Hello,

We build network switches and need a single-port QSFP28 cage with a heat sink and light pipes, 200,000 a year. Technicians swap modules live from the aisle without tools; the cage stays on its board for life. Allow for 100 insertions at no more than 40 N each. Modules get pushed home with up to 60 N, and pulled by the cable with up to 125 N.

The module follows SFF-8661: 18.35 x 8.5 mm, with its latch faces 29.9 mm from the stop. All positions below are measured from that stop. Our board, 1.57 mm thick, has plated 1.05 mm holes in two rows 19.0 mm apart: one at 30.1, 21.1, 12.1 and 3.1 mm in front and 7.6 behind, the other at 34.6, 25.6, 16.6 and 7.6 in front and 3.1 behind. The connector (18.2 wide, 12.8 long, 5.35 high) starts 2.9 mm in front. It is soldered first, and we won't heat the board again.

The front panel is 0.8 to 2.6 mm thick, its inner face 43 mm in front, with a cut-out of 20 x 10.15 mm. The cage must earth the module and the panel on all four sides and keep the noise of four 28 Gb/s lanes inside.

Four LEDs, 0805 at most and up to 0.8 mm high, sit 16.0 mm behind, at 2.9 and 6.6 mm to each side of the middle. Their light must show unmixed in 2.4 mm holes above the port; tell us where to drill. People press on such lights with up to 20 N.

The module gives off 3.5 W. Its top must stay below 70 °C in 40 °C air, which comes from the panel at 1.5 to 3 m/s. The equipment is rated from -40 to 85 °C.

There is room for 17.5 mm above the board, 24 mm of width and 23 mm behind the stop. Keep it under 18 g. The heat sink and the light parts must be replaceable with the cage on its board, once the board is out of the switch.

Regards

# The design

**What the port has to withstand**

Three loads size the metal: 60 N against the stop, 125 N against the latches (62.5 N each) and 20 N on a light. The module must also lift or bend several springs on its way in, within 40 N. I measure x from the mouth, with the stop at x = 48, and z from the board.

**A shell that goes on after soldering**

The board may not be heated again, so solder tails are out. Screws would need holes that the board doesn't have. I use ten eye-of-needle pins, 1.2 mm wide for the 1.05 mm holes. Each closes by 0.15 mm and grips the plating, which also makes the earth joint. Shoulders seat on the board. The price is that a cage pulled off its board is scrap.

The shell is hard nickel silver C77000, 0.25 mm thick. It needs no plating, whereas pre-plated steel would have bare cut edges on the pins. At this volume it comes from a progressive die, which asks for one thickness, 0.3 mm inside radii at the main folds and reliefs where flanges end.

Roof, side walls and rear wall are one blank. The floor could fold from a side wall too, but the pins are cut from the same metal, and their length would leave notches about 2.6 mm deep in it. A separate floor plate between short in-turned lips leaves only about 1.1 mm between its edge and the wall. Eleven dovetails locate it, and it is laser welded. It ends at x = 44.8, 0.3 mm ahead of the connector.

The rear wall's tabs pass through the corners and are clinched outside the side walls. A dimple in each wall centres the cage on the connector with 0.125 mm a side.

**Stopping and holding the module**

A 10 mm tab hangs 1.4 mm from the roof as the stop. Upright, it could be loaded at its tip, so it leans back 3° and the module bears near the root. There the lever is about 0.43 mm: 60 x 0.43 / (10 x 0.25² / 6) = about 250 MPa, against a yield of 620.

The latches are tongues cut from the side walls, 2.1 mm wide, pointing rearward and leaning inward. Separate latch springs would add two pieces and two joints to the load path. Each tongue reaches 0.35 mm into a centred module's width, and 0.2 to 0.5 mm with side play.

Spreading a tongue by 0.35 mm over 5.8 mm with a rigid root gives 3 x 125,000 x 0.25 x 0.35 / (2 x 5.8²) = about 490 MPa. At 0.5 mm the same sum gives about 700 MPa, over yield. The wall around the root gives as well, and I estimate 415 MPa in practice. An estimate doesn't clear the 0.5 mm case, so before release the tongue must grow to about 6.5 mm, where the rigid sum gives 555 MPa and buckling starts at 80 N. This needs the hard temper and a test.

In a pull each tongue is a strut: 62.5 / (2.1 x 0.25) = 119 MPa. With both ends hinged it buckles at π² x 342 / 5.8² = about 100 N. Both sums need the module to hold the tip sideways: left free, the 0.55 mm lean would put about 1,570 MPa into the root.

**Closing the gap to panel and module**

Fingers cut from the cage's own strip would be four pieces fewer. But at the same bow, 0.25 mm metal has five times the stress of 0.05 mm and 125 times the force. I use separate springs of phosphor bronze, 0.05 mm thick and tin plated, folded round the mouth's edge and spot welded.

Each side has three fingers, roof and floor six each. Outer fingers stand 0.84 mm off the cage, so they overlap the cut-out by 0.47 mm at the sides and 0.42 mm above and below. The inner fingers' tips pass through slots to the outside, where a departing module can't catch them.

**Heat from a module that slides**

A sink fixed to the roof would leave a gap of about 0.3 mm. Over a 423 mm² face that air alone costs 3.5 x 0.0003 / (0.026 x 0.000423) = about 95 K. A soft pad would have to survive 100 sliding insertions.

So the sink rides. Its boss hangs through a window in the roof, 0.3 mm into the module's way. A 30° ramp lets the module lift it, by 0.3 mm normally and 0.6 mm if the module is levered up to the roof.

The sink has about 2.0 cm³: 5.4 g in aluminium, 18 g in copper, which would use the whole mass limit. I choose 6063, extruded, cross-cut into 75 pins, with the boss milled, then anodised black. The surface in the air is about 2,300 mm². At an assumed 70 W/m²K, 3.5 W raises it by 22 K. With the dry contact I estimate about 64 °C at the module. That leaves out the air's own warming: at 1.5 m/s, even all the air in the free 24 x 7.8 mm above the roof gains about 11 K.

**One clip for pressure and position**

A closed frame of 0.25 mm stainless spring strip has two bars across the sink and two rails that snap over four catches on the walls. The bars are formed 0.25 mm lower than their seats, so an empty port doesn't rattle. With a module in, they bend 0.55 mm. Two bars give 3.5 N with hinged ends and 14 N with clamped ends; I estimate 9 N.

The bars also hold the sink lengthways. Bar and catch play add up to 0.3 mm, less than the 0.4 mm between ramp and window edge, so a departing module can't drag the ramp on to that edge.

**Taking the light over the cage**

Pipes beside the cage, even with their thin side outward, would add 1.8 mm a side to the 20.4 mm over the clip and fill the 24 mm. Above the lifted sink they would reach 15.6 + 1.8 = 17.4 mm, which leaves only 0.1 mm for clearance. They run between the fin columns instead, at 4.15 mm pitch, and spread behind the sink to the LEDs. The cost is that they fill part of the air channels.

Please drill the holes 12.8 mm above the board, at 2.075 and 6.225 mm to each side of the middle.

All four pipes are one polycarbonate moulding, which tolerates 85 °C better than acrylic. Cross bars join them. Two barbed pegs snap into the cage's rear flanges, and a post under the front bar bears on a bracket folded up from the roof, which takes a push on the lights. Each pipe can have its own gate, behind the heel and off the light's way.

A black polyamide organizer, also moulded, spaces the feet and screens the LEDs from each other.

**Putting it together**

No catalogue parts are needed. The order is:

1. Fold the cage, clinch the rear wall and weld in the floor.
2. Slide on the four springs and weld their bands.
3. Lay in the sink and snap the clip down.
4. Press the organizer on to the pipe feet. Put the pegs in with the front lifted about 2°, then press the front down into the bracket.

The LED rooms reach forward, so the pipes can slide 1.2 mm back over the LEDs when they are replaced.

**Check against the brief**

- **Module fit:** met, with 0.3 mm of play in width. Height play is 0.3 mm between the sheets but only 0.2 mm between the spring bands at the mouth.
- **Stop to latch, 29.9 mm:** nominal only, with no play for the tongues to drop in. The tolerances must be added up and the tips moved towards the mouth to suit.
- **Board holes and connector room:** met.
- **60 N push:** met by calculation, with higher local stress at the tab's reliefs.
- **125 N pull:** 62.5 N against about 100 N for each tongue, or 80 N once it is lengthened, if its tip is held. That hold is to be worked out; all to be tested, with the pins' grip.
- **40 N insertion, 100 cycles and swaps without tools:** to be tested, once the tongues are lengthened to about 6.5 mm; the module's own ramps must spread them.
- **Panel and module contact:** met on four sides, for both panel thicknesses, with the cut-out centred on the cage. The inner fingers stand 0.56 mm off walls that the module clears by 0.35 mm at most. I expect a slight permanent set in the outer fingers when the tightest cut-out meets the thinnest panel; this stays open until the contact force left is worked out, or the fingers get a longer span.
- **Shielding:** to be tested. The weak spot is the window, where the anodised sink stands 0.3 mm off the roof with a module in.
- **Lights:** positions met, with feet 0.2 mm above the tallest LED. Brightness and mixing are to be tested, as the clear cross bars and the 0.2 mm under the organizer can leak light.
- **20 N on a light:** I estimate 400 MPa in the bracket; to be tested.
- **Below 70 °C:** not shown, as the air's warming can use up the 6 K left over 64 °C; to be worked out, then tested at 1.5 m/s with the pipes fitted.
- **-40 to 85 °C:** to be tested.
- **Room:** met, at 15.6 mm high with the sink fully lifted, 20.9 mm wide over the free fingers and 19.6 mm behind the stop.
- **Mass:** met, about 14 g: sink 5.4, cage and floor 6, the rest under 3.
- **Replacement:** to be tested. The clip has release tabs, but the pipes must come off first, and they have none: their barbed pegs must be squeezed inward and the nib pried out of the bracket. The welded springs stay on the cage.
- **200,000 a year:** dies, extrusion and moulds suit it; cycle times for milling, welding and assembly are still to be worked out.

design.py (build123d, millimetres) builds the pieces and their assembly, and ends with product, the parts list, where each made piece names the folder of its shop programs. Its other words: bodies: what moves as one, the first standing still; joins: how the copies of a body hold; joints: a tree, each at 0 in the pose drawn; holds_by: the pair that keeps a setting, or hand, or load; flexible: thin and springy; stops: copies that meet at the end of a range; order: each copy with the way it comes from, and how far; show: about six seconds of the product at work; stands: false if it is held, hung or bolted down; mounted: what a wall, door or bench holds; bends: pressed aside as the other moves; part_of: the larger machine; limbs: a latch, tab or flap that bends as part of its piece; yearly: how many are made in a year; spec: the ratings, loads, sizes and flows of such a product; turn: leaves its place by turning.

FILE: design.py
"""Single-port QSFP28 cage with EMI springs, riding heat sink, clip and four light pipes."""
from math import atan, cos, degrees, radians, sin, tan

from build123d import *


# Cage: x runs from the mouth to the rear, z from the top of the host's board
T, BEND_R, EDGE_R, RELIEF, LAP_GAP = 0.25, 0.3, 0.15, 0.4, 0.02
LENGTH, PIN_ROWS, ROOF = 60.8, 19, 9.7
PORT_W, PORT_H = 18.65, 8.8  # QSFP cage, for a module of 18.35 x 8.5 (SFF-8661); the width is over the springs' bands and the guide ribs
GUIDE_L, GUIDE_W, GUIDE_Z, GUIDE_H = 10, 0.8, 7.1, (PIN_ROWS - T - PORT_W) / 2
HALF, FLOOR, CORNER = (PIN_ROWS + T) / 2, ROOF - PORT_H - 2 * T, BEND_R + T
MID = (ROOF + FLOOR) / 2
STOP_X, STOP_W, STOP_DROP, STOP_LEAN = 48, 10, 1.4, 3  # QSFP hard stop; it leans back, so that the module bears at its root
PINS_AHEAD = {-1: (30.1, 21.1, 12.1, 3.1, -7.6), 1: (34.6, 25.6, 16.6, 7.6, -3.1)}  # of the stop (SFF-8663)
PINS = {side: [STOP_X - ahead for ahead in row] for side, row in PINS_AHEAD.items()}
TAIL, PIN_W, NECK_W, NECK_L, POINT_W, EYE_W, EYE_L = 2.05, 1.2, 0.8, 0.2, 0.3, 0.6, 1.3  # for plated holes of 1.05
SHOULDER_W, FOOT_X = 3, 58.5
FLOOR_END, FLOOR_W, SEAM = 44.8, 16.6, 0.02  # the floor ends ahead of the host's connector
DOVETAIL_NECK, DOVETAIL_W, DOVETAIL_H = 1.6, 2.2, 1.2
DOVETAILS_X = {-1: (2.4, 6.9, 13.4, 22.4, 31.4, 40.4), 1: (2.4, 6.9, 17.9, 26.9, 35.9)}  # two at the mouth, the others between the pins
LATCH_TO_STOP, LATCH_ROOT, LATCH_Z, LATCH_W, LATCH_SLOT, LATCH_REACH, LATCH_R = 29.9, 12.3, 6.1, 2.1, 0.5, 0.55, 1  # QSFP side latches
LATCH_TIP, LATCH_BEND = STOP_X - LATCH_TO_STOP, LATCH_ROOT + LATCH_SLOT
LATCH_SWING = degrees(atan(LATCH_REACH / (LATCH_TIP - LATCH_BEND)))  # until it lies flush in the wall
WINDOW_X, WINDOW_W = 15.5, 14  # for the sink's boss
LANCE_L, LANCE_W, LANCE_RISE, CATCH_ROOT = 1.3, 2.6, 20, 8.2  # catches for the clip
GUARD_ROOT = 4.2  # stops under the clip: lanced, too low for a hood
REAR_X = LENGTH - T - LAP_GAP
REAR_BEND, REAR_HALF = REAR_X - CORNER, HALF - T - LAP_GAP - CORNER
FLANGE_L, FLANGE_H, CORNER_SLOT_Z, CORNER_SLOT_H = 3.2, 9, 2.8, 2.1
LOCK_END, LOCK_H = 59.2, CORNER_SLOT_H - 2 * T
STRAP_X, STRAP_Z, STRAP_L, STRAP_H, DIMPLE_X, DIMPLE_D, DIMPLE_H = 56.5, 3.4, 2.4, 2, 57.3, 0.4, 0.15
BRACKET_X, BRACKET_W, BRACKET_TOP, BRACKET_SILL = 11.1, 3.6, 11.75, 10.5  # its cut-out in the shield stays under 5 across

# EMI springs
SPRING_T, FOLD_R, FOLD_X, FINGER_PITCH, FINGER_GAP, SIDE_FINGERS, WIDE_FINGERS = 0.05, 0.1, -0.12, 2.9, 0.4, 3, 6
SLOT_START, FINGER_ROOT, ROOT_R, FINGER_HEEL, FINGER_END, FINGER_FLARE = 0.5, 1.45, 4.5, 7.3, 7.6, 0.1
OUTER_BOW, OUTER_R = 1.2, 5  # for the bezel's cut-out of 20 x 10.15 (SFF-8663); a little low, so that they don't set in it
INNER_BOW, INNER_R, INNER_HEEL = 0.65, 10, 9.1
TIP_ROOT, TIP_KNEE, TIP_END, TIP_OUT, TIP_W = 9.25, 9.4, 9.9, 0.45, 0.8  # each inner finger ends outside the wall, out of the module's way
TIP_SLOT_X, TIP_SLOT_L, TIP_SLOT_W, KEYWAY_L, KEYWAY_W = 9.3, 0.9, 1.2, 0.7, 0.3

# Heat sink
SINK_X, SINK_W, SINK_H, BASE_H, NOSE_CHAMFER = 13.1, 18.2, 5.3, 1.5, 0.4
FIN_L, FIN_W, FIN_GAP, FIN_GROUPS, FIN_COLUMNS, BAR_SLOT_W = 1, 1.6, 2, (4, 5, 6), 5, 3
BOSS_H, BOSS_PLAY, BOSS_R, RAMP_H, RAMP_ANGLE, LIFT = 0.85, 0.15, 0.2, 0.6, 30, 0.6
BAR_SEAT, BAR_SEAT_W, RAMP_GAP = 0.8, 2.2, 0.4  # the clip's bars hold the sink back before its ramp can climb the window's edge
COLUMN_PITCH = (SINK_W - FIN_W) / (FIN_COLUMNS - 1)
FIN_X = [(FIN_L + FIN_GAP) * (sum(FIN_GROUPS[:g]) + k) + g * (BAR_SLOT_W - FIN_GAP) for g, n in enumerate(FIN_GROUPS) for k in range(n)]
SINK_L = FIN_X[-1] + FIN_L
FIN_SLOTS = [((a + FIN_L + b) / 2, b - a - FIN_L) for a, b in zip(FIN_X, FIN_X[1:])]
BAR_X = [x for x, width in FIN_SLOTS if width == BAR_SLOT_W]
BOSS_FROM, BOSS_TO, BOSS_W = WINDOW_X + RAMP_GAP - SINK_X, STOP_X - BOSS_R - SINK_X, WINDOW_W - 2 * BOSS_PLAY

# Clip
CLIP_T, CLIP_R = 0.25, 1  # hard strip takes a radius of four thicknesses
CLIP_X, BAR_PITCH, BAR_W, BAR_TOP = SINK_X + sum(BAR_X) / 2, BAR_X[1] - BAR_X[0], 2, 11.9
BAR_FLAT, BAR_PRESS = 3, 0.25  # each dip is formed so much deeper than its seat
BAR_LOW = ROOF + BAR_SEAT - BAR_PRESS
RAIL_L, RAIL_LOW, RAIL_Y = 26, 6.2, HALF + LAP_GAP + CLIP_T / 2
CATCH_PITCH, EYELET_L, EYELET_H = 20.4, 3, 1.5
CATCH_X = (CLIP_X - CATCH_PITCH / 2, CLIP_X + CATCH_PITCH / 2)
EYELET_Z = CATCH_ROOT - LANCE_L * cos(radians(LANCE_RISE)) - T / 2 * sin(radians(LANCE_RISE))
PUSH_PITCH, PUSH_W, PUSH_TOP = 8.4, 3.4, 11.7
RELEASE_W, RELEASE_ROOT, RELEASE_KNEE, RELEASE_L, RELEASE_ANGLE = 3.8, 8.1, 8.5, 1.2, 15

# Light pipe and organizer
PIPES, PIPE_W, PIPE_H, PIPE_TOP, PIPE_DRAFT, PIPE_EDGE_R = 4, 2, 1.8, 14.9, 1, 0.3
LENS_X, LENS_D, LENS_Z, NOSE_X, NOSE_H = 2.7, 1.9, 12.8, 6, 2
NOSE_LOW, TOP_RISE, LOW_RISE = LENS_Z - NOSE_H / 2, (7, 13.5), (11.6, 15)
HEEL_Z, HEEL_FRONT, HEEL_BACK, BEND_IN_R, BEND_OUT_R, BACK_LEAN = 3.3, 62.6, 67, 3, 7.5, 8
LED_X, LED_Y = STOP_X + 16, (-6.6, -2.9, 2.9, 6.6)  # QSFP board layout
PIPE_Y, SPLAY, SPLAY_R = [(k - (PIPES - 1) / 2) * COLUMN_PITCH for k in range(PIPES)], (59, 62.3), 4  # behind the sink the pipes spread to the LEDs
PIPE_FOOT_L, PIPE_FOOT_W, PIPE_FOOT_R, PIPE_FOOT_Z = 2.8, 2.2, 0.5, 1
BACK_BAR_X, BACK_BAR_T, BACK_BAR_H, BACK_BAR_L = 66.4, 1.2, 1.5, 18.2
ARM_Y, ARM_ROOT_Y, ARM_T, ARM_TOP, ARM_END = 7.5, 7.8, 1.1, 5.9, 63.4
PEG_H, PEG_PLAY, BARB, BARB_L = 1.1, 0.1, 0.45, 0.8
FRONT_BAR_T, FRONT_BAR_H, POST_W, POST_LOW, POST_BACK = 1.2, 1.1, 1.8, 10.2, BRACKET_X - PEG_PLAY
NIB_L, NIB_W, NIB_TOP, NIB_LAND, NIB_PLAY = 0.6, 1.4, 11.2, 0.15, 0.15
PIPE_LIFT, PIPE_SLIDE = 2.1, T + PEG_PLAY + BARB_L + 0.05  # degrees that clear the bracket, and the way that frees the pegs
ORGANIZER_X, ORGANIZER_L, ORGANIZER_W, ORGANIZER_H, ORGANIZER_R, ORGANIZER_DRAFT = 61.1, 5.8, 18.8, 3.1, 0.2, 0.5
FOOT_PLAY, RIB_CRUSH, FOOT_LEAD = 0.2, 0.1, 0.2
LED_L, LED_ROOM_W, LED_ROOM_BACK = 2, 2.7, 1.7  # for LEDs up to 0805, either way round

LOW_LEFT, LOW_MIDDLE, LEFT_MIDDLE = (Align.MIN, Align.MIN), (Align.CENTER, Align.MIN), (Align.MIN, Align.CENTER)


def strip(plane, corners, radius, thickness):
    """Section of a bent strip, from the corners of its middle line and their inside radius or radii."""
    radii = radius if isinstance(radius, list) else [radius] * (len(corners) - 2)
    with BuildSketch(plane) as section:
        with BuildLine():
            FilletPolyline(*corners, radius=[r + thickness / 2 for r in radii])
        trace(line_width=thickness)
    return section.sketch


def at_y(y):
    """The upright plane at y, with the product's x and z."""
    return Plane.XZ.offset(-y)


def pin_outline():
    """Eye-of-needle pin under its shoulder, which seats on the board at the origin."""
    top, shoulder = FLOOR + 2 * CORNER, SHOULDER_W / 2
    with BuildSketch() as pin:
        with BuildLine():
            Polyline((0, top), (shoulder, top), (shoulder, NECK_L), (shoulder - NECK_L, 0), (NECK_W / 2, 0), (NECK_W / 2, -NECK_L))
            ThreePointArc((NECK_W / 2, -NECK_L), (PIN_W / 2, -TAIL / 2), (POINT_W / 2, -TAIL))
            Line((POINT_W / 2, -TAIL), (0, -TAIL))
            mirror(about=Plane.YZ)
        make_face()
        with Locations((0, -TAIL / 2)):
            Ellipse(EYE_W / 2, EYE_L / 2, mode=Mode.SUBTRACT)
    return pin.sketch


def floor_outline():
    """The floor, with a socket for each dovetail of the walls' lips."""
    with BuildSketch() as outline:
        Rectangle(FLOOR_END, FLOOR_W, align=LEFT_MIDDLE)
        for side, row in DOVETAILS_X.items():
            with Locations([Location((x, side * FLOOR_W / 2), 90 + side * 90) for x in row]):
                Polygon((-DOVETAIL_NECK / 2, 0), (DOVETAIL_NECK / 2, 0), (DOVETAIL_W / 2, DOVETAIL_H), (-DOVETAIL_W / 2, DOVETAIL_H),
                        align=None, mode=Mode.SUBTRACT)
        fillet(outline.vertices().filter_by_position(Axis.X, 1, FLOOR_END - 1), EDGE_R)
    return outline.sketch


def tip_slots():
    """Slots in roof and floor for the tips of a wide spring."""
    with BuildSketch() as slots, Locations((TIP_SLOT_X, 0)), GridLocations(0, FINGER_PITCH, 1, WIDE_FINGERS):
        RectangleRounded(TIP_SLOT_L, TIP_SLOT_W, EDGE_R, align=LEFT_MIDDLE)
    return slots.sketch


def make_floor():
    with BuildPart() as floor:
        extrude(floor_outline(), T)
        extrude(tip_slots(), T, mode=Mode.SUBTRACT)
    return floor.part


def make_folded_cage():
    """The cage as cut and folded, without its lances and embosses."""
    roof, rear, peg_z = ROOF - T / 2, REAR_X - T / 2, ARM_TOP - PEG_H / 2
    with BuildPart() as cage:
        with BuildSketch(Plane.YZ), Locations((0, MID)):
            RectangleRounded(2 * HALF, ROOF - FLOOR, CORNER)
            RectangleRounded(2 * (HALF - T), PORT_H, BEND_R, mode=Mode.SUBTRACT)
        extrude(amount=REAR_BEND)
        extrude(tip_slots(), ROOF, mode=Mode.SUBTRACT)

        # Between the pins the walls fold in as lips, flush with the floor
        with BuildSketch():
            offset(floor_outline(), SEAM)
            with Locations((FLOOR_END, 0)):
                Rectangle(LENGTH, 2 * HALF, align=LEFT_MIDDLE)
            with Locations([(x, side * HALF) for side, row in PINS.items() for x in row]):
                Rectangle(SHOULDER_W + 2 * RELIEF, HALF)
        extrude(amount=FLOOR + CORNER + T / 2, mode=Mode.SUBTRACT)

        # The sink's window, the module's stop and the pipes' bracket
        with BuildSketch(Plane.XY.offset(ROOF)):
            with Locations((WINDOW_X, 0)):
                RectangleRounded(STOP_X - WINDOW_X, WINDOW_W, EDGE_R, align=LEFT_MIDDLE)
            with Locations((STOP_X, 0)):
                RectangleRounded(2 * (CORNER + T), STOP_W + 2 * RELIEF, EDGE_R)
            with Locations((BRACKET_X - CORNER, 0)):
                RectangleRounded(BRACKET_TOP - ROOF + 2 * CORNER, BRACKET_W + 2 * RELIEF, EDGE_R, align=LEFT_MIDDLE)
        extrude(amount=-T, mode=Mode.SUBTRACT)
        back = STOP_DROP * tan(radians(STOP_LEAN))
        stop = [(STOP_X + 1, roof), (STOP_X + (T - back) / 2, roof), (STOP_X + (T + back) / 2, ROOF - T - STOP_DROP)]
        extrude(strip(Plane.XZ, stop, BEND_R, T), STOP_W / 2, both=True)
        bracket = [(BRACKET_X - 1, roof), (BRACKET_X + T / 2, roof), (BRACKET_X + T / 2, BRACKET_TOP)]
        extrude(strip(Plane.XZ, bracket, BEND_R, T), BRACKET_W / 2, both=True)
        with BuildSketch(Plane.YZ.offset(BRACKET_X)), Locations((0, BRACKET_SILL)):
            Rectangle(NIB_W + 2 * NIB_PLAY, NIB_TOP + PEG_PLAY - BRACKET_SILL, align=LOW_MIDDLE)
        extrude(amount=T, mode=Mode.SUBTRACT)

        # Rear wall, folded down from the roof
        extrude(strip(Plane.XZ, [(REAR_BEND - 1, roof), (rear, roof), (rear, 0)], BEND_R, T), REAR_HALF, both=True)

        for side, row in PINS.items():
            wall, outside = side * PIN_ROWS / 2, side * (PIN_ROWS / 2 + T + LAP_GAP)
            # Skirt behind the floor, and the pins
            with BuildSketch(at_y(wall)):
                skirt = max(FLOOR_END, row[-2] + SHOULDER_W / 2) + RELIEF
                with Locations((skirt, FLOOR)):
                    Rectangle(REAR_BEND - skirt, 2 * CORNER, align=LOW_LEFT)
                with Locations([(x, 0) for x in row]):
                    add(pin_outline())
            extrude(amount=T / 2, both=True)

            # Flange that closes behind the rear wall, whose tab comes through the corner and is clinched on the outside
            flange = [(FOOT_X, wall), (LENGTH - T / 2, wall), (LENGTH - T / 2, side * (HALF - FLANGE_L))]
            extrude(strip(Plane.XY, flange, BEND_R, T), FLANGE_H, dir=(0, 0, 1))
            with Locations((LENGTH, side * HALF, CORNER_SLOT_Z)):
                Box(2 * (CORNER + T), 2 * (CORNER + T), CORNER_SLOT_H, mode=Mode.SUBTRACT)
            lock = [(rear, side * (REAR_HALF - 1)), (rear, outside), (LOCK_END, outside)]
            extrude(strip(Plane.XY.offset(CORNER_SLOT_Z), lock, BEND_R, T), LOCK_H / 2, both=True)

            # The hole for a pipe's peg and room for its barb
            with Locations((LENGTH - T / 2, side * (ARM_Y + (ARM_T - BARB) / 2), peg_z)):
                Box(T, ARM_T + BARB + 2 * PEG_PLAY, PEG_H + 2 * PEG_PLAY, mode=Mode.SUBTRACT)
            with Locations((rear, side * (ARM_Y + ARM_T / 2), peg_z)):
                Box(T, ARM_T + 2 * (BARB + PEG_PLAY), PEG_H + RELIEF, mode=Mode.SUBTRACT)

            # Slots for the spring's tips, slits beside the strap, and the module's latch in its window
            with BuildSketch(at_y(wall)):
                with Locations((TIP_SLOT_X, MID)), GridLocations(0, FINGER_PITCH, 1, SIDE_FINGERS):
                    RectangleRounded(TIP_SLOT_L, TIP_SLOT_W, EDGE_R, align=LEFT_MIDDLE)
                    SlotOverall(2 * KEYWAY_L, KEYWAY_W)
                with Locations((STRAP_X, STRAP_Z)), GridLocations(0, STRAP_H + T, 1, 2):
                    SlotOverall(STRAP_L, T, align=LEFT_MIDDLE)
                with Locations((LATCH_ROOT, LATCH_Z)), GridLocations(0, LATCH_W + LATCH_SLOT, 1, 2):
                    SlotOverall(LATCH_TIP - LATCH_ROOT, LATCH_SLOT, align=LEFT_MIDDLE)
                with Locations((LATCH_ROOT + LATCH_SLOT / 2, LATCH_Z)):
                    RectangleRounded(LATCH_TIP + LATCH_SLOT / 2 - LATCH_ROOT, LATCH_W + 2 * LATCH_SLOT, EDGE_R, align=LEFT_MIDDLE)
            extrude(amount=T / 2, both=True, mode=Mode.SUBTRACT)
            latch = [(LATCH_ROOT - 1, wall), (LATCH_BEND, wall), (LATCH_TIP, wall - side * LATCH_REACH)]
            extrude(strip(Plane.XY.offset(LATCH_Z), latch, LATCH_R, T), LATCH_W / 2, both=True)
    return cage.part


def make_cage():
    out, along = LANCE_L * sin(radians(LANCE_RISE)), LANCE_L * cos(radians(LANCE_RISE))
    with BuildPart() as cage:
        add(make_folded_cage())
        for side in PINS:
            wall = side * PIN_ROWS / 2
            # Catches that point down and hold the clip, stops that point up under it
            for root, way in ((CATCH_ROOT, -1), (GUARD_ROOT, 1)):
                with Locations([(x, wall, root + way * LANCE_L / 2) for x in CATCH_X]):
                    Box(LANCE_W + 2 * SEAM, T, LANCE_L, mode=Mode.SUBTRACT)
                lance = [(wall, root - way * T), (wall, root), (wall + side * out, root + way * along)]
                extrude([strip(Plane.YZ.offset(x), lance, EDGE_R, T).face() for x in CATCH_X], LANCE_W / 2, both=True)
            # A rib guides the module, and the strap's dimple centres the cage on the host's connector
            for y, mode in ((HALF - T, Mode.ADD), (HALF, Mode.SUBTRACT)):
                with BuildSketch(Plane((CLIP_X, side * y, GUIDE_Z), (1, 0, 0), (0, -side, 0))):
                    SlotOverall(GUIDE_L + 2 * GUIDE_H, GUIDE_W + 2 * GUIDE_H)
                extrude(amount=GUIDE_H, taper=45, mode=mode)
                with Locations(Plane((DIMPLE_X, side * (y - DIMPLE_H / 2), STRAP_Z), z_dir=(0, -side, 0))):
                    Cone(DIMPLE_D / 2 + DIMPLE_H, DIMPLE_D / 2, DIMPLE_H, mode=mode)
    return cage.part


def make_spring(fingers):
    """EMI spring round the edge of a wall whose middle is z = 0: bezel fingers above, module fingers below."""
    skin = (T + SPRING_T) / 2
    outer = [(FINGER_END, skin + FINGER_FLARE), (FINGER_HEEL, skin), ((FINGER_ROOT + FINGER_HEEL) / 2, skin + OUTER_BOW), (FINGER_ROOT, skin), (FOLD_X, skin)]
    inner = [(FOLD_X, -skin), (FINGER_ROOT, -skin), ((FINGER_ROOT + INNER_HEEL) / 2, -skin - INNER_BOW), (INNER_HEEL, -skin), (TIP_KNEE, -skin), (TIP_END, TIP_OUT)]
    radii = [FOLD_R, OUTER_R, ROOT_R, FOLD_R, FOLD_R, ROOT_R, INNER_R, FOLD_R, FOLD_R]
    with BuildPart() as spring:
        extrude(strip(Plane.XZ, outer + inner, radii, SPRING_T), (fingers * FINGER_PITCH - FINGER_GAP) / 2, both=True)
        with BuildSketch():
            with Locations((SLOT_START, 0)), GridLocations(0, FINGER_PITCH, 1, fingers - 1):
                SlotOverall(2 * TIP_END, FINGER_GAP, align=LEFT_MIDDLE)
            with Locations((TIP_ROOT, 0)), GridLocations(0, FINGER_PITCH, 1, fingers + 1):
                Rectangle(TIP_END, FINGER_PITCH - TIP_W, align=LEFT_MIDDLE)
        extrude(amount=2 * OUTER_BOW, both=True, mode=Mode.SUBTRACT)
    return spring.part


def make_side_spring():
    return make_spring(SIDE_FINGERS)


def make_wide_spring():
    return make_spring(WIDE_FINGERS)


def sink_section():
    """The extruded profile; its origin is the middle of the rim that rests on the cage."""
    with BuildSketch() as section:
        Rectangle(SINK_W, BASE_H, align=LOW_MIDDLE)
        Rectangle(BOSS_W, BOSS_H, align=(Align.CENTER, Align.MAX))
        with GridLocations(COLUMN_PITCH, 0, FIN_COLUMNS, 1):
            Rectangle(FIN_W, SINK_H, align=LOW_MIDDLE)
    return section.sketch


def make_heat_sink():
    slope = tan(radians(RAMP_ANGLE))
    with BuildPart() as sink:
        extrude(Plane.YZ * sink_section(), SINK_L, dir=(1, 0, 0))
        with BuildSketch(Plane.XZ):
            for x, width in FIN_SLOTS:
                with Locations((x, BASE_H)):
                    Rectangle(width, SINK_H, align=LOW_MIDDLE)
            with Locations([(x, BAR_SEAT) for x in BAR_X]):
                Rectangle(BAR_SEAT_W, SINK_H, align=LOW_MIDDLE)
            # The boss's ends, with the ramp by which the module lifts the sink
            Polygon((NOSE_CHAMFER / slope, 0), (0, NOSE_CHAMFER), (0, -BOSS_H), (BOSS_FROM + RAMP_H / slope, -BOSS_H),
                    (BOSS_FROM, RAMP_H - BOSS_H), (BOSS_FROM, 0), align=None)
            with Locations((BOSS_TO, -BOSS_H)):
                Rectangle(SINK_L, BOSS_H, align=LOW_LEFT)
        extrude(amount=SINK_W, both=True, mode=Mode.SUBTRACT)
        roots = sink.edges().filter_by(Axis.Y).filter_by_position(Axis.Z, -0.01, 0.01)
        fillet(roots.filter_by_position(Axis.X, BOSS_FROM - 0.01, BOSS_TO + 0.01), BOSS_R)
    return sink.part


def bar_section():
    """A dipped bar and the rails under its ends."""
    half = [(RAIL_Y, RAIL_LOW), (RAIL_Y, BAR_TOP), (BAR_FLAT / 2, BAR_LOW + CLIP_T / 2)]
    return strip(Plane.YZ, half + [(-y, z) for y, z in reversed(half)], CLIP_R, CLIP_T)

def clip_frame():
    """One closed frame: two whole rails and two dipped bars."""
    out, up = RELEASE_L * sin(radians(RELEASE_ANGLE)), RELEASE_L * cos(radians(RELEASE_ANGLE))
    with BuildPart() as frame:
        with BuildSketch(at_y(-RAIL_Y), at_y(RAIL_Y)):
            with Locations((0, RAIL_LOW)):
                RectangleRounded(RAIL_L, ROOF - RAIL_LOW, EDGE_R, align=LOW_MIDDLE)
                with GridLocations(PUSH_PITCH, 0, 2, 1):
                    RectangleRounded(PUSH_W, PUSH_TOP - RAIL_LOW, EDGE_R, align=LOW_MIDDLE)
            with Locations((0, RELEASE_ROOT)):
                RectangleRounded(PUSH_PITCH - PUSH_W, PUSH_TOP, EDGE_R, align=LOW_MIDDLE, mode=Mode.SUBTRACT)
        extrude(amount=CLIP_T / 2, both=True)
        # Release tabs, flared for a screwdriver
        for side in (-1, 1):
            release = [(side * RAIL_Y, RAIL_LOW), (side * RAIL_Y, RELEASE_KNEE), (side * (RAIL_Y + out), RELEASE_KNEE + up)]
            extrude(strip(Plane.YZ, release, CLIP_R, CLIP_T), RELEASE_W / 2, both=True)
        for x in (-BAR_PITCH / 2, BAR_PITCH / 2):
            extrude(Pos(X=x) * bar_section(), BAR_W / 2, both=True)
    return frame.part


def make_clip():
    with BuildPart() as clip:
        add(clip_frame())
        with BuildSketch(Plane.XZ), Locations((0, EYELET_Z)), GridLocations(CATCH_PITCH, 0, 2, 1):
            RectangleRounded(EYELET_L, EYELET_H, EDGE_R, align=LOW_MIDDLE)
        extrude(amount=2 * RAIL_Y, both=True, mode=Mode.SUBTRACT)
    return clip.part


def pipe_underside():
    """The pipes' lower edge in side view, from the nose to the heel."""
    low = PIPE_TOP - PIPE_H
    knee = HEEL_FRONT - (low - HEEL_Z) * tan(radians(PIPE_DRAFT))
    with BuildLine() as edge:
        FilletPolyline((NOSE_X, NOSE_LOW), (LOW_RISE[0], NOSE_LOW), (LOW_RISE[1], low), (knee, low), (HEEL_FRONT, HEEL_Z), radius=BEND_IN_R)
    return edge.line


def make_light_pipe():
    height, nose_top = PIPE_TOP - HEEL_Z, NOSE_LOW + NOSE_H
    back = HEEL_BACK - height * tan(radians(BACK_LEAN))
    butt, catch, outside = LENGTH + PEG_PLAY, LENGTH - T - PEG_PLAY, ARM_Y + ARM_T
    with BuildPart() as pipe:
        with BuildSketch(Plane.XZ):
            with BuildLine():
                add(pipe_underside())
                FilletPolyline((NOSE_X, nose_top), (TOP_RISE[0], nose_top), (TOP_RISE[1], PIPE_TOP), (back, PIPE_TOP), (HEEL_BACK, HEEL_Z), radius=BEND_OUT_R)
                Line((NOSE_X, NOSE_LOW), (NOSE_X, nose_top))
                Line((HEEL_FRONT, HEEL_Z), (HEEL_BACK, HEEL_Z))
            make_face()
        extrude(amount=HALF, both=True)
        plan = [strip(Plane.XY.offset(HEEL_Z), [(0, y), (SPLAY[0], y), (SPLAY[1], led), (HEEL_BACK + 1, led)], SPLAY_R,
                      PIPE_W + 2 * height * tan(radians(PIPE_DRAFT))).face() for y, led in zip(PIPE_Y, LED_Y)]
        extrude(plan, height + 1, dir=(0, 0, 1), taper=PIPE_DRAFT, mode=Mode.INTERSECT)
        backs = pipe.faces().filter_by(lambda f: f.normal_at().Z > 0.1)
        fillet([e for f in backs for e in f.edges() if abs((e % 0.5).Y) < 0.5], PIPE_EDGE_R)

        # Round lenses for bezel holes of 2.4, and the feet
        with BuildSketch(Plane.YZ.offset(LENS_X)), Locations([(y, LENS_Z) for y in PIPE_Y]):
            Circle(LENS_D / 2)
        extrude(amount=NOSE_X - LENS_X)
        fillet(pipe.edges().group_by(Axis.X)[0], PIPE_EDGE_R)
        with BuildSketch(Plane.XY.offset(HEEL_Z)), Locations([(LED_X, y) for y in LED_Y]):
            RectangleRounded(PIPE_FOOT_L, PIPE_FOOT_W, PIPE_FOOT_R)
        extrude(amount=PIPE_FOOT_Z - HEEL_Z, taper=ORGANIZER_DRAFT)
        chamfer(pipe.edges().group_by(Axis.Z)[0], FOOT_LEAD)

        # Cross bars
        with BuildSketch(Plane.XY.offset(HEEL_Z)), Locations((BACK_BAR_X, 0)):
            Rectangle(BACK_BAR_T, BACK_BAR_L, align=LEFT_MIDDLE)
        extrude(amount=BACK_BAR_H)
        with BuildSketch(Plane.XY.offset(NOSE_LOW)), Locations((POST_BACK - POST_W, 0)):
            Rectangle(FRONT_BAR_T, (PIPES - 1) * COLUMN_PITCH, align=LEFT_MIDDLE)
            Rectangle(POST_W, COLUMN_PITCH, align=LEFT_MIDDLE)
        extrude(amount=FRONT_BAR_H)

        # A post takes a push on the lenses to the bracket's root, and its nib snaps down into the bracket's window
        with BuildSketch(Plane.XY.offset(NOSE_LOW)), Locations((POST_BACK - POST_W, 0)):
            Rectangle(POST_W, POST_W, align=LEFT_MIDDLE)
        extrude(amount=POST_LOW - NOSE_LOW)
        with BuildSketch(Plane.XZ), Locations((POST_BACK, NIB_TOP)):
            Polygon((0, 0), (0, -NIB_LAND - NIB_L), (NIB_L, -NIB_LAND), (NIB_L, 0), align=None)
        extrude(amount=NIB_W / 2, both=True)

        # Arms butt on the cage; as their barbed pegs snap in, the back bar lets the outer pipes swing inward
        with BuildSketch(Plane.XY.offset(HEEL_Z)):
            Polygon((butt, ARM_Y), (HEEL_FRONT, ARM_ROOT_Y), (HEEL_FRONT, LED_Y[-1]), (ARM_END, LED_Y[-1]), (ARM_END, ARM_ROOT_Y + ARM_T),
                    (HEEL_FRONT, ARM_ROOT_Y + ARM_T), (butt, outside), align=None)
            mirror(about=Plane.XZ)
        extrude(amount=ARM_TOP - HEEL_Z)
        with BuildSketch(Plane.XY.offset(ARM_TOP - PEG_H)):
            Polygon((butt, ARM_Y), (butt, outside), (catch, outside), (catch, outside + BARB), (catch - BARB_L, outside), (catch - BARB_L, ARM_Y), align=None)
            mirror(about=Plane.XZ)
        extrude(amount=PEG_H)
    return pipe.part


def make_organizer():
    """A seat for each foot over a room for its LED; the origin is in the top face, between the feet."""
    seat, ahead = HEEL_Z - PIPE_FOOT_Z, LED_L / 2 + PIPE_SLIDE
    with BuildPart() as organizer:
        with BuildSketch(), Locations((ORGANIZER_X - LED_X, 0)):
            RectangleRounded(ORGANIZER_L, ORGANIZER_W, ORGANIZER_R, align=LEFT_MIDDLE)
        extrude(amount=-ORGANIZER_H, taper=ORGANIZER_DRAFT)
        with BuildSketch(Plane.XY.offset(-seat)), Locations([(0, y) for y in LED_Y]):
            RectangleRounded(PIPE_FOOT_L + 2 * FOOT_PLAY, PIPE_FOOT_W + 2 * FOOT_PLAY, PIPE_FOOT_R)
        extrude(amount=seat, taper=-PIPE_DRAFT, mode=Mode.SUBTRACT)
        # The rooms reach forward, so that the pipes slide on and off over the LEDs of a mounted cage
        with BuildSketch(Plane.XY.offset(-seat)), Locations([(-ahead, y) for y in LED_Y]):
            RectangleRounded(ahead + LED_ROOM_BACK, LED_ROOM_W, PIPE_EDGE_R, align=LEFT_MIDDLE)
        extrude(amount=seat - ORGANIZER_H, taper=-PIPE_DRAFT, mode=Mode.SUBTRACT)
        # Crush ribs grip the inner feet; the outer ones stay free to swing with the pegs
        with BuildSketch(), Locations([(0, y) for y in LED_Y[1:-1]]):
            with GridLocations(PIPE_FOOT_L + 2 * FOOT_PLAY, 0, 2, 1):
                RegularPolygon(FOOT_PLAY + RIB_CRUSH, 4)
            with GridLocations(0, PIPE_FOOT_W + 2 * FOOT_PLAY, 1, 2):
                RegularPolygon(FOOT_PLAY + RIB_CRUSH, 4)
        extrude(amount=-seat)
    return organizer.part


if __name__ == "__main__":
    board = Location((0, 0, TAIL))
    side_spring, wide_spring = make_side_spring(), make_wide_spring()
    assembly = Compound(children=[
        board * make_cage(),  # Cage-1
        board * Location((0, 0, FLOOR)) * make_floor(),  # Floor-1
        board * Location((0, -PIN_ROWS / 2, MID), (90, 0, 0)) * side_spring,  # Side EMI spring-1
        board * Location((0, PIN_ROWS / 2, MID), (-90, 0, 0)) * side_spring,  # Side EMI spring-2
        board * Location((0, 0, ROOF - T / 2)) * wide_spring,  # Wide EMI spring-1
        board * Location((0, 0, FLOOR + T / 2), (180, 0, 0)) * wide_spring,  # Wide EMI spring-2
        board * Location((SINK_X, 0, ROOF)) * make_heat_sink(),  # Heat sink-1
        board * Location((CLIP_X, 0, 0)) * make_clip(),  # Clip-1
        board * make_light_pipe(),  # Light pipe-1
        board * Location((LED_X, 0, HEEL_Z)) * make_organizer(),  # Organizer-1
    ])

DIP = TIP_OUT + T
SPRINGS = {"Side EMI spring-1": [0, DIP, 0], "Side EMI spring-2": [0, -DIP, 0], "Wide EMI spring-1": [0, 0, -DIP], "Wide EMI spring-2": [0, 0, DIP]}
LATCHES = {"near latch": -1, "far latch": 1}
SPREAD, LATCHED = dict.fromkeys(LATCHES, LATCH_SWING), dict.fromkeys(LATCHES, 0)

product = {
    "name": "QSFP28 cage with heat sink and light pipes",
    "yearly": 200000,
    "pieces": {
        # Cage and floor are C77000 hard (yield 620 MPa) and the EMI springs C52100 in spring temper (700 MPa)
        "Cage": {"folder": "cage", "material": "nickel silver", "finish": "nickel silver"},
        "Floor": {"folder": "floor", "material": "nickel silver", "finish": "nickel silver"},
        "Side EMI spring": {"folder": "side_spring", "material": "phosphor bronze", "finish": "tin", "flexible": True},
        "Wide EMI spring": {"folder": "wide_spring", "material": "phosphor bronze", "finish": "tin", "flexible": True},
        "Heat sink": {"folder": "heat_sink", "material": "aluminium 6063-T6", "finish": "black anodised aluminium"},
        "Clip": {"folder": "clip", "material": "stainless spring steel 301", "finish": "stainless steel", "flexible": True},
        "Light pipe": {"folder": "light_pipe", "material": "PC", "finish": "clear"},
        "Organizer": {"folder": "organizer", "material": "PA6 V0", "finish": "black plastic"},
    },
    "bodies": {"cage": ["Cage-1"], "sink": ["Heat sink-1"]},
    # Laser welds: the floor along both lips and round the dovetails, the springs in spots along their folded bands
    "joins": [["Floor-1", "Cage-1", "weld"], *[[spring, "Floor-1" if inward[2] > 0 else "Cage-1", "weld"] for spring, inward in SPRINGS.items()],
              ["Clip-1", "Cage-1", "snap"], ["Light pipe-1", "Cage-1", "snap"], ["Organizer-1", "Light pipe-1", "press"]],
    # The module lifts the sink against the clip: half way as it lies on the floor, all the way if it is levered up to the roof
    "joints": [{"name": "lift", "type": "slide", "on": "cage", "moves": "sink", "at": [CLIP_X, 0, TAIL + ROOF], "axis": [0, 0, 1],
                "range": [0, LIFT], "holds_by": "load"}],
    "stops": [{"joint": "lift", "at": 0, "between": ["Heat sink-1", "Cage-1"]}],
    "bends": [["Clip-1", "Heat sink-1"]],
    "limbs": [{"name": name, "of": "Cage-1", "at": [LATCH_BEND, side * PIN_ROWS / 2, LATCH_Z], "axis": [0, 0, side], "range": [0, LATCH_SWING],
               "box": [[LATCH_BEND, side * PIN_ROWS / 2 - 1, LATCH_Z - (LATCH_W + LATCH_SLOT) / 2],
                       [LATCH_TIP + LATCH_SLOT / 2, side * PIN_ROWS / 2 + 1, LATCH_Z + (LATCH_W + LATCH_SLOT) / 2]]}
              for name, side in LATCHES.items()],
    "order": [
        {"put": ["Cage-1"]},
        {"put": ["Floor-1"], "from": [0, 0, -1], "travel": 6},
        # A spring's long inner fingers enter the mouth first and bend aside on the wall, until the outer ones pass over its edge
        *[{"put": [spring], "path": [[-FINGER_END - T, 0, 0], inward, [-4, 0, 0]]} for spring, inward in SPRINGS.items()],
        {"put": ["Heat sink-1"], "from": [0, 0, 1], "travel": 8},
        {"put": ["Clip-1"], "from": [0, 0, 1], "travel": 12},
        {"group": "pipes", "steps": [{"put": ["Light pipe-1"]}, {"put": ["Organizer-1"], "from": [0, 0, -1], "travel": 6}]},
        # The pegs go in with the front lifted, which is then pressed down into the bracket
        {"put": ["@pipes"], "turn": {"at": [LENGTH, 0, TAIL + ARM_TOP - PEG_H / 2], "axis": [0, 1, 0], "angle": PIPE_LIFT},
         "path": [[PIPE_SLIDE, 0, 0], [0, 0, 16]]},
    ],
    "show": [
        {"move": {"lift": LIFT, **SPREAD}, "seconds": 1.5},
        {"move": LATCHED, "seconds": 0.5},
        {"move": SPREAD, "seconds": 2},
        {"move": {"lift": 0, **LATCHED}, "seconds": 1.5},
    ],
    "stands": False,
    "mounted": ["Cage-1"],
    "part_of": "network switch",
    "spec": {
        "mates": [["Cage-1", "QSFP cage"]],
        "air": {"in": [-1, 0, 0], "watts": 3.5, "rise": 15, "m_s": 2.5},
        # A module is pushed home against the stop, and pulled by its cable against both latches
        "loads": [{"on": "Cage-1", "newtons": 60, "way": [1, 0, 0], "at": [STOP_X, 0, TAIL + ROOF - T - STOP_DROP / 2]},
                  *[{"on": "Cage-1", "newtons": 125 / 2, "way": [-1, 0, 0], "at": [LATCH_TIP, side * (PIN_ROWS / 2 - LATCH_REACH), TAIL + LATCH_Z]}
                    for side in PINS]],
    },
}
